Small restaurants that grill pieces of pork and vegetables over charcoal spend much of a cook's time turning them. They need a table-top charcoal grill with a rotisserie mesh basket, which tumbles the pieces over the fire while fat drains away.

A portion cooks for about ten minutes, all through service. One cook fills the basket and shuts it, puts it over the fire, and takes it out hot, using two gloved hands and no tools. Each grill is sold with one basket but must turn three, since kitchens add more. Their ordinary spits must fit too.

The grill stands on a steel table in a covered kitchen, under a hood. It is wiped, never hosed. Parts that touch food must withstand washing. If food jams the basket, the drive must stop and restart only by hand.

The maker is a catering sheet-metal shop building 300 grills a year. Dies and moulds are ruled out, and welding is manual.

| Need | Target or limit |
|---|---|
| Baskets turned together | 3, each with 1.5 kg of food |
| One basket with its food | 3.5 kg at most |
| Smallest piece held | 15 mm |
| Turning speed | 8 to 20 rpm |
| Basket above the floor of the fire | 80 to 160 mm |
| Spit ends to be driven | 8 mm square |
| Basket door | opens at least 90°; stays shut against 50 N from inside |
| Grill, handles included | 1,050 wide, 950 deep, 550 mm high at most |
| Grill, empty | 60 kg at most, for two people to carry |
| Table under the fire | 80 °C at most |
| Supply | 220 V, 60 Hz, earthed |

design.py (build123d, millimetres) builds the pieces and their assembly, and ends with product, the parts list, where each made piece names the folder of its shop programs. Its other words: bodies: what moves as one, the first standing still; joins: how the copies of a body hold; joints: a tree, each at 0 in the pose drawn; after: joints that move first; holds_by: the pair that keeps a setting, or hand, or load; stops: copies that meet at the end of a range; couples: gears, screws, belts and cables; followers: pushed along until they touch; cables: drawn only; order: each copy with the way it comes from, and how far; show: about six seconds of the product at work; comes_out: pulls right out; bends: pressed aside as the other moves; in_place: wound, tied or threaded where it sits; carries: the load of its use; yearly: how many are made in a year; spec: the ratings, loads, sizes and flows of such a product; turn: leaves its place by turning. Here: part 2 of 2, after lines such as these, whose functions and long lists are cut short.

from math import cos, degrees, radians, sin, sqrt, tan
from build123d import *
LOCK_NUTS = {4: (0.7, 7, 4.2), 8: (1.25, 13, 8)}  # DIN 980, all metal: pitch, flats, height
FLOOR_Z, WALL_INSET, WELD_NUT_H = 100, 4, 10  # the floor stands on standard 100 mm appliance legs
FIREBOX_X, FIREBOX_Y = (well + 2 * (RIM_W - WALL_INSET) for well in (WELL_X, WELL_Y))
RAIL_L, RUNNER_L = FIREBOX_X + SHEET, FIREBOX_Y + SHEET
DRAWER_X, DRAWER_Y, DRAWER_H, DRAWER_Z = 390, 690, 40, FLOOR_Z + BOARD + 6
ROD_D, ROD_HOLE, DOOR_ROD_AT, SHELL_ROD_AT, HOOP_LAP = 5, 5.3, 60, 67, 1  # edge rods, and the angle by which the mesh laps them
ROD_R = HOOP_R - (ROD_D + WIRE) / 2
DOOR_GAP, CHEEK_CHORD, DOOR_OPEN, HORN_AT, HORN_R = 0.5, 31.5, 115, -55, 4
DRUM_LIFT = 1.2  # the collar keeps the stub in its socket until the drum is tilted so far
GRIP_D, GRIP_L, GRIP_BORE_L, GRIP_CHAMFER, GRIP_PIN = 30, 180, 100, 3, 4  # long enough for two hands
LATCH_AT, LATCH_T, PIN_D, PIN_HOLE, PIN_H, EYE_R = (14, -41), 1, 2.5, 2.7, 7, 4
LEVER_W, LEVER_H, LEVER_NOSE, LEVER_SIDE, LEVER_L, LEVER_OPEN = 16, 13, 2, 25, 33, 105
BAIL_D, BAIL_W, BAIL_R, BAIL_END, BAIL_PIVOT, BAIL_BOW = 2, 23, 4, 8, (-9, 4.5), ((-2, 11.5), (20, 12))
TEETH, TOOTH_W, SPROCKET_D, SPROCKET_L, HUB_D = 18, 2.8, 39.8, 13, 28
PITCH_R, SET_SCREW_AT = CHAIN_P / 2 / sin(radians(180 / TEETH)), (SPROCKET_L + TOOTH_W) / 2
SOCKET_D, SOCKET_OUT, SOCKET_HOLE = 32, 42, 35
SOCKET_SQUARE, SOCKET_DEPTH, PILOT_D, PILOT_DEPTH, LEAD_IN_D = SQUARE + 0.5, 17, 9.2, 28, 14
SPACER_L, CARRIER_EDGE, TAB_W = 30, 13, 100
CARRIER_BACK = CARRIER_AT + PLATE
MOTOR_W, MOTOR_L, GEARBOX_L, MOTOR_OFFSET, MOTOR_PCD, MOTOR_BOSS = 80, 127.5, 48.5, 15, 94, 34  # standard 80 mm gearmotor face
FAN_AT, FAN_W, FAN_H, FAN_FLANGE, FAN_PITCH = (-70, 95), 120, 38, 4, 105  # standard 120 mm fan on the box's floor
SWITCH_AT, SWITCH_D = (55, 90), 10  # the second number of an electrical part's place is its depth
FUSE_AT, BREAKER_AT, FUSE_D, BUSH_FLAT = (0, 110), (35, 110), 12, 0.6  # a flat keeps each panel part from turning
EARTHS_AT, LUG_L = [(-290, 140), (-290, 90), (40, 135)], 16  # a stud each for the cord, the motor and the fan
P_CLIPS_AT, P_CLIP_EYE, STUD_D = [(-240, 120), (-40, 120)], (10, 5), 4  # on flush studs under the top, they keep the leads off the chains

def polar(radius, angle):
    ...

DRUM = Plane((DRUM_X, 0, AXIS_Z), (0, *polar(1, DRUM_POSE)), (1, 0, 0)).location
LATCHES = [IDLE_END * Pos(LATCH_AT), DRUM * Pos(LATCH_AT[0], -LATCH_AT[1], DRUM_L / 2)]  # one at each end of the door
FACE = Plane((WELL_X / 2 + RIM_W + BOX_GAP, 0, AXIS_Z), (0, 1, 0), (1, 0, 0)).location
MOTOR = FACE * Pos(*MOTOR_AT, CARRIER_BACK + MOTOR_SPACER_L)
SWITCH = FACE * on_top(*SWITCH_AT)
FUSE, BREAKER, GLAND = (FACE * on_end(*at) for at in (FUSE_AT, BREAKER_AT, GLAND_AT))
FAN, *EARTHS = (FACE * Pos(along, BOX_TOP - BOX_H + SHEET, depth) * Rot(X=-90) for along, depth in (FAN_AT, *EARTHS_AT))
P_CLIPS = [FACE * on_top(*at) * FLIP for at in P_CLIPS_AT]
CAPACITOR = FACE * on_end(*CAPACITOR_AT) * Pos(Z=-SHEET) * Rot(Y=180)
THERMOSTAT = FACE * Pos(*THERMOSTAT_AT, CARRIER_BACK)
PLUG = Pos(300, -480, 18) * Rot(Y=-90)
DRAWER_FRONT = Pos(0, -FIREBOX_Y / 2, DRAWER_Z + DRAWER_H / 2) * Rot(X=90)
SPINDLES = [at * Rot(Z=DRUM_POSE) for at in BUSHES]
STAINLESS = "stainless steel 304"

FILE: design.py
def made(names, finish="stainless steel", material=STAINLESS, **more):
    return {name: {"folder": name.lower().replace(" ", "_"), "material": material, "finish": finish, **more} for name in names.split(", ")}


def standard(size, names):
    return {name: {"bought": size, "finish": "stainless steel"} for name in names.split(", ")}


def unit(what, material, finish, grams, thread=None):
    """A bought unit; its thread is (male, d, pitch, from, to)."""
    threads = [dict(zip(("male", "d", "pitch", "from", "to"), thread))] if thread else []
    return {"bought": what, "material": material, "finish": finish, "grams": grams, "threads": threads}

def locking(d, names):
    pitch, _, height = LOCK_NUTS[d]
    return {name: unit(f"all-metal lock nut DIN 980 M{d}", STAINLESS, "stainless steel", round(d ** 3 / 80, 1), (False, d, pitch, [0, 0, 0], [0, 0, height]))
            for name in names.split(", ")}


def copies(name, count):
    return [f"{name}-{k + 1}" for k in range(count)]


def point(place, *at):
    return list((place * Pos(*at)).position)


def way(place, *direction):
    return list((place * Pos(*direction)).position - place.position)


def put(names, direction, travel, **more):
    return {"put": [names] if isinstance(names, str) else names, "from": direction, "travel": travel, **more}


def lead(colour, *through, d=2.4):  # rubber cord outside, silicone cores inside
    return {"d": d, "finish": f"{colour} rubber", "through": [["frame", point(place, *at), way(place, *direction)] for place, at, direction in through]}


def clipped(core, direction, *clips):
    """Where one of seven cores runs through the cable clips."""
    y, z = polar(2.5 * bool(core), 60 * core)
    return [(P_CLIPS[k], (0, P_CLIP_EYE[0] + y, P_CLIP_EYE[1] + z), direction) for k in clips]


X, Y, Z, MX, MY, MZ = [1, 0, 0], [0, 1, 0], [0, 0, 1], [-1, 0, 0], [0, -1, 0], [0, 0, -1]
OUT_OF_DOOR, IN_SOCKET = way(DRUM, *X), point(FACE, 0, 0, SOCKET_DEPTH / 2 - SOCKET_OUT)
plates, cheeks, door_rods = (copies(name, 2) for name in ("End plate", "Door cheek", "Door rod"))
latches = list(zip((1, 2), ("", "drive "), LATCHES))
end_rims, rails, runners = (copies(name, 2) for name in ("End rim", "Tray rail", "Runner"))
side_rims, shell_rods = ["Idle rim-1", "Drive rim-1"], ["Shell rod-1", "Stop rod-1"]
# The corners of the five pans are TIG-welded shut, which no join lists
# The drive rim is welded on three sides, so that it breathes; the door's rods are welded to the cheeks from outside only
# The latch base is welded along both bends; the keeper is welded where a gauge puts it with the play of the pins drawn out
WELDS = [  # each copy of the first list to each of the second: TIG, but resistance welds on the mesh, the discs, the nuts and the keeper
    (side_rims, end_rims), (["Rim cap-1"], ["End rim-1"]), (["Rim cap-2"], ["End rim-2"]), (["Support plate-1"], ["Idle rim-1"]),
    (side_rims + end_rims + rails + runners + copies("Weld nut", 4), ["Firebox-1"]),
    (["Tray stop-1", "Tray stop-4"], ["Tray rail-1"]), (["Tray stop-2", "Tray stop-3"], ["Tray rail-2"]),
    (copies("Handle", 2), ["Charcoal tray-1"]), (["Ash drawer-1", "Drawer pull-1"], ["Drawer front-1"]),
    (shell_rods + ["Shell lifter-1"], plates + ["Shell mesh-1"]), (["Shell mesh-1"], plates),
    (["Hub nut-1", "End plate-1"], ["Hub disc-1"]), (["Drive stub-1", "End plate-2"], ["Hub disc-2"]), (["Drive stub-1"], ["End plate-2"]),
    (door_rods + ["Door mesh-1"], cheeks), (["Door mesh-1"], door_rods + ["Door lifter-1"]),
    (["Latch base-1"], ["End plate-1"]), (["Latch keeper-1"], ["Door cheek-1"]),
    (["Latch base-2"], ["End plate-2"]), (["Latch keeper-2"], ["Door cheek-2"])]
SET_SCREW_TAP = (False, 4, 0.7, [7, 0, SET_SCREW_AT], [HUB_D / 2, 0, SET_SCREW_AT])
PANEL_THREAD = (True, FUSE_D, 1, [0, 0, 0], [0, 0, -10])

WELD_NUT = unit("weld nut DIN 977 M8 with flange, stainless", STAINLESS, "stainless steel", 12, (False, 8, 1.25, [0, 0, 0], [0, 0, WELD_NUT_H]))
PARALLEL_KEY = unit("parallel key DIN 6885 A 4x4x25", "steel C45", "steel", 3)
GEARMOTOR = "induction gearmotor 220 V 60 Hz 25 W, 120:1, 13 rpm, 7.84 N m, with thermal protector and leads"
ROTARY_SWITCH = "rotary switch, two-pole, off and on, 250 V 6 A, with detent, flatted bush, shaft and panel seals IP65"
LIVE_IN, NEUTRAL_IN = ((SWITCH, (-16, y, -28), X) for y in (8, -8))
LIVE_OUT, NEUTRAL_OUT = ((SWITCH, (-8, y, -36), MZ) for y in (8, -8))
MOTOR_LEADS = [(MOTOR, (-MOTOR_W / 2, -MOTOR_OFFSET, z), X) for z in (64, 70, 76, 40)]
CORD_END, LUGS = (GLAND, (0, 0, -8), MZ), [(at, (-LUG_L, 0, 5.2)) for at in EARTHS]

product = {
    "name": "Charcoal drum grill with rotisserie mesh basket",
    "yearly": 300,
    "pieces": {  # pieces too long for the tumbler are deburred by hand, which no step lists
        **made("Idle rim, Drive rim, End rim, Rim cap, Firebox, Tray rail, Tray stop, Runner, Handle, Ash drawer, Drawer front, Drawer pull, Drive box, Cover, Carrier"),
        **made("Wall spacer, Motor spacer, Spindle, Drive stub, Hub disc, Shell rod, Door rod, Latch base, Latch lever, Latch keeper"),
        **made("Support plate, Charcoal tray, End plate, Door cheek, Shell lifter, Door lifter", "dark grey steel"),  # uncoated: the fire darkens them
        **made("Stop rod", folder="door_rod"), **made("Latch bail", material="nickel alloy X-750 spring wire", flexible=True),  # made for such heat; its preload over the fire is still to be tested
        **made("Idle shaft", material="stainless steel 420"),  # tempered bar as sold: it carries the full drum by one end, and is harder than the notch
        **made("Grip", "beech", "beech"),
        **made("Tensioner", "brown plastic", "phenolic laminate"),  # fabric-base rod: it grows like its screw, and stays clamped on the warm carrier
        # mesh and board are bought by the sheet; cutting them, and rolling the mesh, are no steps of their own
        "Shell mesh": unit("welded wire mesh 12 x 12 x 1.5, stainless, cut to 348 x 310 and rolled", STAINLESS, "stainless steel", 255),
        "Door mesh": unit("welded wire mesh 12 x 12 x 1.5, stainless, cut to 352 x 166 and rolled", STAINLESS, "stainless steel", 130),
        **{name: unit("calcium silicate insulation board 25 mm, 1000 C, cut to size", "calcium silicate", "white", grams)
           for name, grams in (("Floor board", 1590), ("Side board", 270), ("Face board", 880))},
        "Cover gasket": unit("self-adhesive silicone foam tape 3 mm", "foam", "black rubber", 25),
        **standard("ISO4032 M8", "Shaft nut"), **standard("ISO7089 M8", "Wall washer, Face washer"),
        **locking(8, "Wall nut, Carrier nut"), **locking(4, "Fan nut, Lug nut, Stud nut"),
        **standard("ISO4017 M8x50", "Face bolt"), **standard("ISO4017 M8x30", "Wall bolt"),
        **standard("RIVET 2.5x16", "Latch rivet"),  # named by its grip as set; it is 20 long before
        # screws in the carrier and the sprockets go in with thread locker, which no join lists
        **standard("ISO4762 M4x10", "Bush screw"), **standard("ISO4026 M4x6", "Set screw, Motor set screw"), **standard("ISO4762 M5x80", "Motor bolt"),
        **standard("ISO4762 M6x40", "Tensioner screw"), **standard("ISO7089 M6", "Tensioner washer"), **standard("ISO7045 M4x8", "Cover screw"),
        **standard("CLINCH M4", "Clinch nut"), **standard("STUD M4x10", "Clinch stud"),  # of the hardened kind that bites into stainless sheet
        **standard("ISO4017 M4x12", "Earth stud, Fan bolt, Capacitor screw"), **standard("ISO4032 M4", "Earth nut"),
        **standard("ISO4035 M10x0.75", "Switch nut"), **standard("ISO4035 M12x1", "Fuse nut"),
        "Gland": {"bought": "GLAND M16"},
        "Gland nut": unit("gland lock nut M16x1.5", "brass", "nickel", 6, (False, 16, 1.5, [0, 0, 0], [0, 0, 5])),
        "Weld nut": WELD_NUT, "Hub nut": WELD_NUT, "Key": PARALLEL_KEY, "Motor key": PARALLEL_KEY,
        "Spacer": unit("hexagon coupling nut M8x30, stainless", STAINLESS, "stainless steel", 24, (False, 8, 1.25, [0, 0, 0], [0, 0, SPACER_L])),
        "Grip pin": unit("spring pin ISO 8752 4x28, stainless", "stainless spring steel 301", "stainless steel", 2),
        "Foot": unit("appliance leg 100 high with levelling toe and M8 stud, stainless", STAINLESS, "stainless steel", 160, (True, 8, 1.25, [0, 0, FLOOR_Z], [0, 0, FLOOR_Z + 15])),
        "Bush": unit("self-lubricating flanged bush 12 x 20 x 40, bronze with graphite plugs, dry to 300 C", "bronze", "bronze", 110),
        "Sprocket": unit("sprocket 25B18, hardened teeth, bore 12 with 4 mm keyway", "steel C45", "blackened steel", 60, SET_SCREW_TAP),
        "Motor sprocket": unit("sprocket 25B18, hardened teeth, bore 10 with 4 mm keyway", "steel C45", "blackened steel", 65, SET_SCREW_TAP),
        "Station chain": unit("roller chain ANSI 25, 82 links", "steel", "steel", 73),
        "Motor chain": unit("roller chain ANSI 25, 46 links", "steel", "steel", 41),
        "Gearmotor": unit(GEARMOTOR, "aluminium", "light grey paint", 2100), "Motor shaft": unit(GEARMOTOR, "steel", "steel", 32),
        "Switch": unit(ROTARY_SWITCH, "bakelite", "black plastic", 40, (True, SWITCH_D, 0.75, [0, 0, 0], [0, 0, 7])), "Switch shaft": unit(ROTARY_SWITCH, "steel", "steel", 6),
        "Knob": unit("push-on knob 36 across with steel spring clip, for a 6 mm D-shaft", "PA6", "white plastic", 18),
        "Capacitor": unit("motor run capacitor 1.5 uF 450 V, 85 C", "PBT", "black plastic", 25),
        "Fan": unit("axial fan 120x120x38, 220 V 20 W, 160 m3/h, impedance protected", "aluminium", "black paint", 550),
        "Thermostat": unit("bimetal thermostat with M4 stud, closes at 45 C, 250 V 10 A", "bakelite", "black plastic", 6, (True, 4, 0.7, [0, 0, 0], [0, 0, -6])),
        "Cable clip": unit("P-clip for 8 mm, stainless with silicone liner", STAINLESS, "stainless steel", 3),
        "Fuse holder": unit("splash-proof panel fuse holder with fuse 5x20 T1A 250 V", "bakelite", "black plastic", 10, PANEL_THREAD),
        "Breaker": unit("splash-proof thermal overload breaker 0.3 A 250 V, reset by hand", "bakelite", "black plastic", 14, PANEL_THREAD),
        "Earth lug": unit("ring terminal M4", "copper", "tin", 0.4),
        "Plug": unit("earthed mains plug 250 V 16 A", "PVC", "black plastic", 45)},
    "bodies": {
        "frame": ["Firebox-1"],
        "motor shaft": ["Motor shaft-1", "Motor key-1", "Motor sprocket-1", "Motor set screw-1"],
        "front spindle": ["Spindle-1", "Key-1", "Sprocket-1", "Sprocket-2", "Set screw-1", "Set screw-2"],
        "middle spindle": ["Spindle-2", "Key-2", "Sprocket-3", "Sprocket-4", "Set screw-3", "Set screw-4"],
        "back spindle": ["Spindle-3", "Key-3", "Sprocket-5", "Set screw-5"],
        "drum": [*plates, *copies("Hub disc", 2), *shell_rods, "Shell mesh-1", "Shell lifter-1", "Drive stub-1", "Idle shaft-1",
                 "Hub nut-1", "Shaft nut-1", "Grip-1", "Grip pin-1", *copies("Latch base", 2)],
        "door": [*cheeks, *door_rods, "Door mesh-1", "Door lifter-1", *copies("Latch keeper", 2)],
        "lever": ["Latch lever-1", "Latch rivet-1"],
        "bail": ["Latch bail-1"],
        "drive lever": ["Latch lever-2", "Latch rivet-2"],
        "drive bail": ["Latch bail-2"],
        "knob": ["Switch shaft-1", "Knob-1"],
        "drawer": ["Ash drawer-1", "Drawer front-1", "Drawer pull-1"]},
    "joins": [*[[a, b, "weld"] for these, those in WELDS for a in these for b in those],
              *[["Charcoal tray-1", rail, "rests"] for rail in rails], *[[board, "Firebox-1", "rests"] for board in ("Floor board-1", *copies("Side board", 2))],
              *[[copy, "Drive box-1", "press"] for copy in copies("Clinch nut", 6) + copies("Clinch stud", 2)], ["Grip pin-1", "Idle shaft-1", "press"],
              ["Cover gasket-1", "Cover-1", "glue"], ["Face board-1", "Drive box-1", "glue"],  # the board hangs on the spacers, bedded in stove silicone
              ["Knob-1", "Switch shaft-1", "press"]],  # its spring clip grips the shaft's flat
    "joints": [
        # the gearmotor has no brake: only the friction of its gears holds it
        {"name": "motor", "type": "hinge", "on": "frame", "moves": "motor shaft", "at": point(MOTOR, 0, 0, 0), "axis": MX, "holds_by": ["Gearmotor-1", "Motor shaft-1"]},
        *[{"name": name, "type": "hinge", "on": "frame", "moves": f"{name} spindle", "at": point(at, 0, 0, CARRIER_BACK), "axis": MX}
          for name, at in zip(("front", "middle", "back"), SPINDLES)],
        # the drum fits each of the three stations and is listed on the middle one only
        {"name": "drum", "type": "turn-slide", "on": "middle spindle", "moves": "drum", "at": IN_SOCKET, "axis": MX, "about": Y,
         "range": {"turn": [0, DRUM_LIFT], "slide": [0, SOCKET_DEPTH + 8]}, "comes_out": True, "after": {"drum.turn": DRUM_LIFT}},
        *[{"name": f"{end}lever", "type": "hinge", "on": "drum", "moves": f"{end}lever", "at": point(at, 0, 0, PIN_H), "axis": way(at, *Y), "range": [0, LEVER_OPEN],
           "holds_by": [f"Latch bail-{k}", f"Latch keeper-{k}"]} for k, end, at in latches],
        *[{"name": f"{end}bail", "type": "hinge", "on": f"{end}lever", "moves": f"{end}bail", "at": point(at, BAIL_PIVOT[0], 0, BAIL_PIVOT[1]), "axis": way(at, *Y),
           "range": [-155, 0]} for _, end, at in latches],  # with the lever raised it swings further
        {"name": "door", "type": "hinge", "on": "drum", "moves": "door", "at": point(DRUM, *polar(ROD_R, -DOOR_ROD_AT), 0), "axis": MX, "range": [0, DOOR_OPEN],
         "after": {"lever": LEVER_OPEN, "drive lever": LEVER_OPEN}, "holds_by": "hand"},  # shut, it is the latches that hold it
        {"name": "switch", "type": "hinge", "on": "frame", "moves": "knob", "at": point(SWITCH, 0, 0, 0), "axis": MZ, "range": [0, 90], "holds_by": ["Switch-1", "Switch shaft-1"]},
        {"name": "drawer", "type": "slide", "on": "frame", "moves": "drawer", "at": point(DRAWER_FRONT, 0, 0, 0), "axis": MY, "range": [0, DRAWER_Y], "comes_out": True}],
    "stops": [*[{"joint": f"{end}lever", "at": 0, "between": [f"Latch lever-{k}", f"End plate-{k}"]} for k, end, _ in latches],
              *[{"joint": f"{end}lever", "at": LEVER_OPEN, "between": [f"Latch lever-{k}", f"Latch base-{k}"]} for k, end, _ in latches],
              {"joint": "door", "at": 0, "between": ["Door rod-2", "End plate-1"]},
              {"joint": "door", "at": DOOR_OPEN, "between": ["Door cheek-1", "Stop rod-1"]},
              {"joint": "drawer", "at": 0, "between": ["Drawer front-1", "Firebox-1"]}],
    "couples": [{"follows": "front", "drive": "motor", "between": ["Sprocket-1", "Motor sprocket-1"], "belt": "Motor chain-1"},
                {"follows": "middle", "drive": "front", "between": ["Sprocket-4", "Sprocket-2"], "belt": "Station chain-1"},
                {"follows": "back", "drive": "middle", "between": ["Sprocket-5", "Sprocket-3"], "belt": "Station chain-2"}],
    "followers": [{"joint": f"{end}bail", "between": [f"Latch bail-{k}", f"Latch keeper-{k}", f"Door cheek-{k}", f"End plate-{k}"], "toward": 1}
                  for k, end, _ in latches],  # a finger lays it on and lifts it off
    "bends": [[f"Latch bail-{k}", f"Latch keeper-{k}"] for k, _, _ in latches],  # the keeper draws the bow 0.4 mm further open as the lever passes centre
    "cables": [
        lead("black", (PLUG, (0, 0, -20), MZ), (GLAND, (0, 0, 25), MZ), CORD_END, d=7),
        lead("brown", CORD_END, (FUSE, (0, 0, -32), Z)),
        lead("brown", (FUSE, (5, 0, -26), X), *clipped(0, X, 0, 1), LIVE_IN),
        lead("blue", CORD_END, (FACE, (-295, -20, 85), Y), *clipped(1, X, 0, 1), NEUTRAL_IN),
        # the switch runs the motor, through a breaker that a jam trips and that stays off
        lead("brown", LIVE_OUT, *clipped(2, MX, 1, 0), (BREAKER, (0, 0, -32), Z)),
        lead("brown", (BREAKER, (5, 0, -26), X), (FACE, (-295, -20, 145), MY), MOTOR_LEADS[1]),
        lead("brown", (BREAKER, (-5, 0, -26), MX), (CAPACITOR, (8, 20, 18), MZ)),
        lead("red", (CAPACITOR, (-8, 20, 18), Z), MOTOR_LEADS[0]),
        lead("blue", NEUTRAL_OUT, *clipped(3, MX, 1, 0), (FACE, (-280, -20, 138), MY), MOTOR_LEADS[2]),
        # the fan is fed ahead of the switch, and runs for as long as the box is warm
        lead("brown", (*LIVE_IN[:2], MX), (THERMOSTAT, (4, 0, 12), MZ)),
        lead("brown", (THERMOSTAT, (-4, 0, 12), Z), *clipped(5, MX, 1), (FAN, (40, -FAN_W / 2 + 4, FAN_H), MZ)),
        lead("blue", (*NEUTRAL_IN[:2], MX), *clipped(6, MX, 1), (FAN, (34, -FAN_W / 2 + 4, FAN_H), MZ)),
        lead("green", CORD_END, (*LUGS[0], X)),
        lead("green", (*LUGS[1], MX), MOTOR_LEADS[3]),
        lead("green", (*LUGS[2], MX), (FAN, (FAN_W / 2, -40, FAN_H - 2), MX))],
    "order": [
        put("Firebox-1", Z, 300), put(copies("Weld nut", 4), Z, 220), put(runners, Y, RUNNER_L + 10),
        put(rails, MX, RAIL_L + 10), put(copies("Tray stop", 4), Z, 60),
        put(side_rims, Z, 40), put(end_rims, Z, 40), put(copies("Rim cap", 2), X, 10), put("Support plate-1", X, 20), put(copies("Foot", 4), MZ, 40),
        *[{"put": copies("Wall bolt", 4)[k:k + 2], "path": [[-60, 0, 0], [0, side, 0], [0, 0, 180]]} for k, side in ((0, 40), (2, -40))],
        put(copies("Wall spacer", 4), X, 40),
        {"group": "box", "steps": [
            put("Drive box-1", X, 200), *[{"put": copies("Clinch nut", 6)[k::2], "path": [[-5, 0, 0], [0, 0, up], [20, 0, 0]]} for k, up in enumerate((20, -20))],
            put(copies("Clinch stud", 2), Z, 20), put(copies("Face washer", 6), MX, 10), put(copies("Face bolt", 6), MX, 60), {"put": copies("Spacer", 6), "path": [[60, 0, 0], [0, 0, -10], [130, 0, 0]]}]},
        put("@box", X, 190), *[{"put": copies(name, 4), "path": [[20, 0, 0], [0, 0, 20], [170, 0, 0]]} for name in ("Wall washer", "Wall nut")],
        {"put": ["Face board-1"], "path": [[50, 0, 0], [0, 0, -19], [130, 0, 0]]},
        {"group": "carrier", "steps": [put("Carrier-1", X, 20), put(copies("Bush", 3), X, 40), put(copies("Bush screw", 9), X, 25), put("Thermostat-1", X, 20)]},
        {"put": ["@carrier"], "path": [[30, 0, 0], [0, 0, -12], [150, 0, 0]]}, {"put": copies("Carrier nut", 6), "path": [[60, 0, 0], [0, 0, -10], [90, 0, 0]]},
        put(copies("Spindle", 3), MX, 130), put(copies("Key", 3), OUT_OF_DOOR, 10),
        put(copies("Sprocket", 5)[::2], X, 130), put(copies("Sprocket", 5)[1::2], X, 130), put(copies("Set screw", 5), OUT_OF_DOOR, 15),
        {"group": "motor", "steps": [put(["Gearmotor-1", "Motor shaft-1"], X, 50), put("Motor key-1", Y, 10), put("Motor sprocket-1", MX, 40), put("Motor set screw-1", Y, 15)]},
        put(copies("Motor spacer", 4), X, 140), put("@motor", X, 150), put(copies("Motor bolt", 4), X, 170),
        {"put": ["Motor chain-1", *copies("Station chain", 2)], "in_place": "wound"},  # closed by connecting links
        *[{"put": copies(name, 3), "path": [[45, 0, 0], [0, 0, -3.5], [100, 0, 0]]} for name in ("Tensioner", "Tensioner washer", "Tensioner screw")],
        {"put": ["Switch-1", "Switch shaft-1"], "path": [[0, 0, -40], [120, 0, 0]]}, put("Switch nut-1", Z, 25), put("Knob-1", Z, 25),
        put(["Fuse holder-1", "Breaker-1", "Gland-1", "Capacitor screw-1"], MY, 40), put([*copies("Fuse nut", 2), "Gland nut-1"], Y, 35),
        *[{"put": copies(name, 2), "path": [[0, 0, -30], [80, 0, 0]]} for name in ("Cable clip", "Stud nut")],
        *[{"put": [name], "path": [[0, 20, 0], [90, 0, 0]]} for name in ("Capacitor-1", "Stud nut-3")],
        {"put": ["Fan-1"], "path": [[0, 0, 25], [150, 0, 0]]}, put(copies("Fan bolt", 4) + copies("Earth stud", 3), MZ, 20),
        *[{"put": copies("Fan nut", 4)[k:k + 2], "path": [[0, 0, 20], [0, side, 0], [150, 0, 0]]} for k, side in ((0, -15), (2, 15))],
        *[put(copies(name, 3), Z, 20) for name in ("Earth nut", "Earth lug", "Lug nut")], put("Plug-1", Z, 40),
        {"group": "cover", "steps": [put("Cover-1", X, 20), put("Cover gasket-1", MX, 20)]}, put("@cover", X, 40), put(copies("Cover screw", 6), X, 40),
        *[{"put": [name], "path": [[inward, 0, 0], [0, 0, 35], [0, -FIREBOX_Y, 0]]} for name, inward in zip(copies("Side board", 2), (100, -100))],
        {"put": ["Floor board-1"], "path": [[0, 0, 35], [0, -FIREBOX_Y - 20, 0]]},
        {"group": "drawer", "steps": [put("Ash drawer-1", Z, 50), put("Drawer front-1", MY, 20), put("Drawer pull-1", MY, 20)]},
        put("@drawer", MY, DRAWER_Y + 20),
        {"group": "tray", "steps": [put("Charcoal tray-1", Z, 100), put(copies("Handle", 2), Z, 20)]}, put("@tray", Z, 230),
        {"group": "drum", "steps": [
            put("End plate-1", MX, 20), put("Hub disc-1", X, 20), put("Hub nut-1", X, 20), put("Latch base-1", MX, 20),
            put([*shell_rods, "Shell lifter-1"], X, 20), put("Shell mesh-1", X, 360), put("End plate-2", X, 20), put("Hub disc-2", X, 20), put("Drive stub-1", X, 20), put("Latch base-2", X, 20),
            {"group": "door", "steps": [put("Door mesh-1", X, 20), put(["Door lifter-1", "Door rod-2"], way(DRUM, *MX), 60),
                                        put("Door cheek-1", MX, 20), put("Door cheek-2", X, 20)]},
            put("@door", OUT_OF_DOOR, 70), put("Door rod-1", X, 360), put("Latch keeper-1", MX, 20), put("Latch keeper-2", X, 20),
            put("Latch lever-1", MX, 20), put("Latch lever-2", X, 20), *[put(f"Latch rivet-{k}", way(at, *Y), 25) for k, _, at in latches],
            put("Latch bail-1", MX, 20), put("Latch bail-2", X, 20),
            {"group": "shaft", "steps": [put("Idle shaft-1", X, 20), put("Shaft nut-1", X, 30), put("Grip-1", MX, GRIP_BORE_L + 10), put("Grip pin-1", OUT_OF_DOOR, 35)]},
            put("@shaft", MX, 20)]},
        {"put": ["@drum"], "turn": {"at": IN_SOCKET, "axis": Y, "angle": DRUM_LIFT}, "path": [[-22, 0, 0], [0, 0, 150]]}],
    "show": [{"move": {"switch": 90}, "seconds": 0.3}, {"move": {"motor": 360}, "seconds": 4.6, "steady": True}, {"move": {"switch": 0}, "seconds": 0.2},
             {"move": {"lever": LEVER_OPEN, "drive lever": LEVER_OPEN}, "seconds": 0.5}, {"move": {"door": DOOR_OPEN}, "seconds": 1}],
    "carries": [{"on": ["Shell lifter-1"], "newtons": 15}, {"on": ["Charcoal tray-1"], "newtons": 60}],
    "spec": {"volts": 220, "watts": 75, "hot": {"Charcoal tray-1": 600, "Shell lifter-1": 350},
             "work": [{"drive": "motor", "by": "motor", "out": "middle", "travel": 360, "newtons": 3000, "rated": 7840}],
             "loads": [{"joint": "middle", "newton_metres": 3}, {"on": "Door lifter-1", "newtons": 50, "way": OUT_OF_DOOR}]},
}
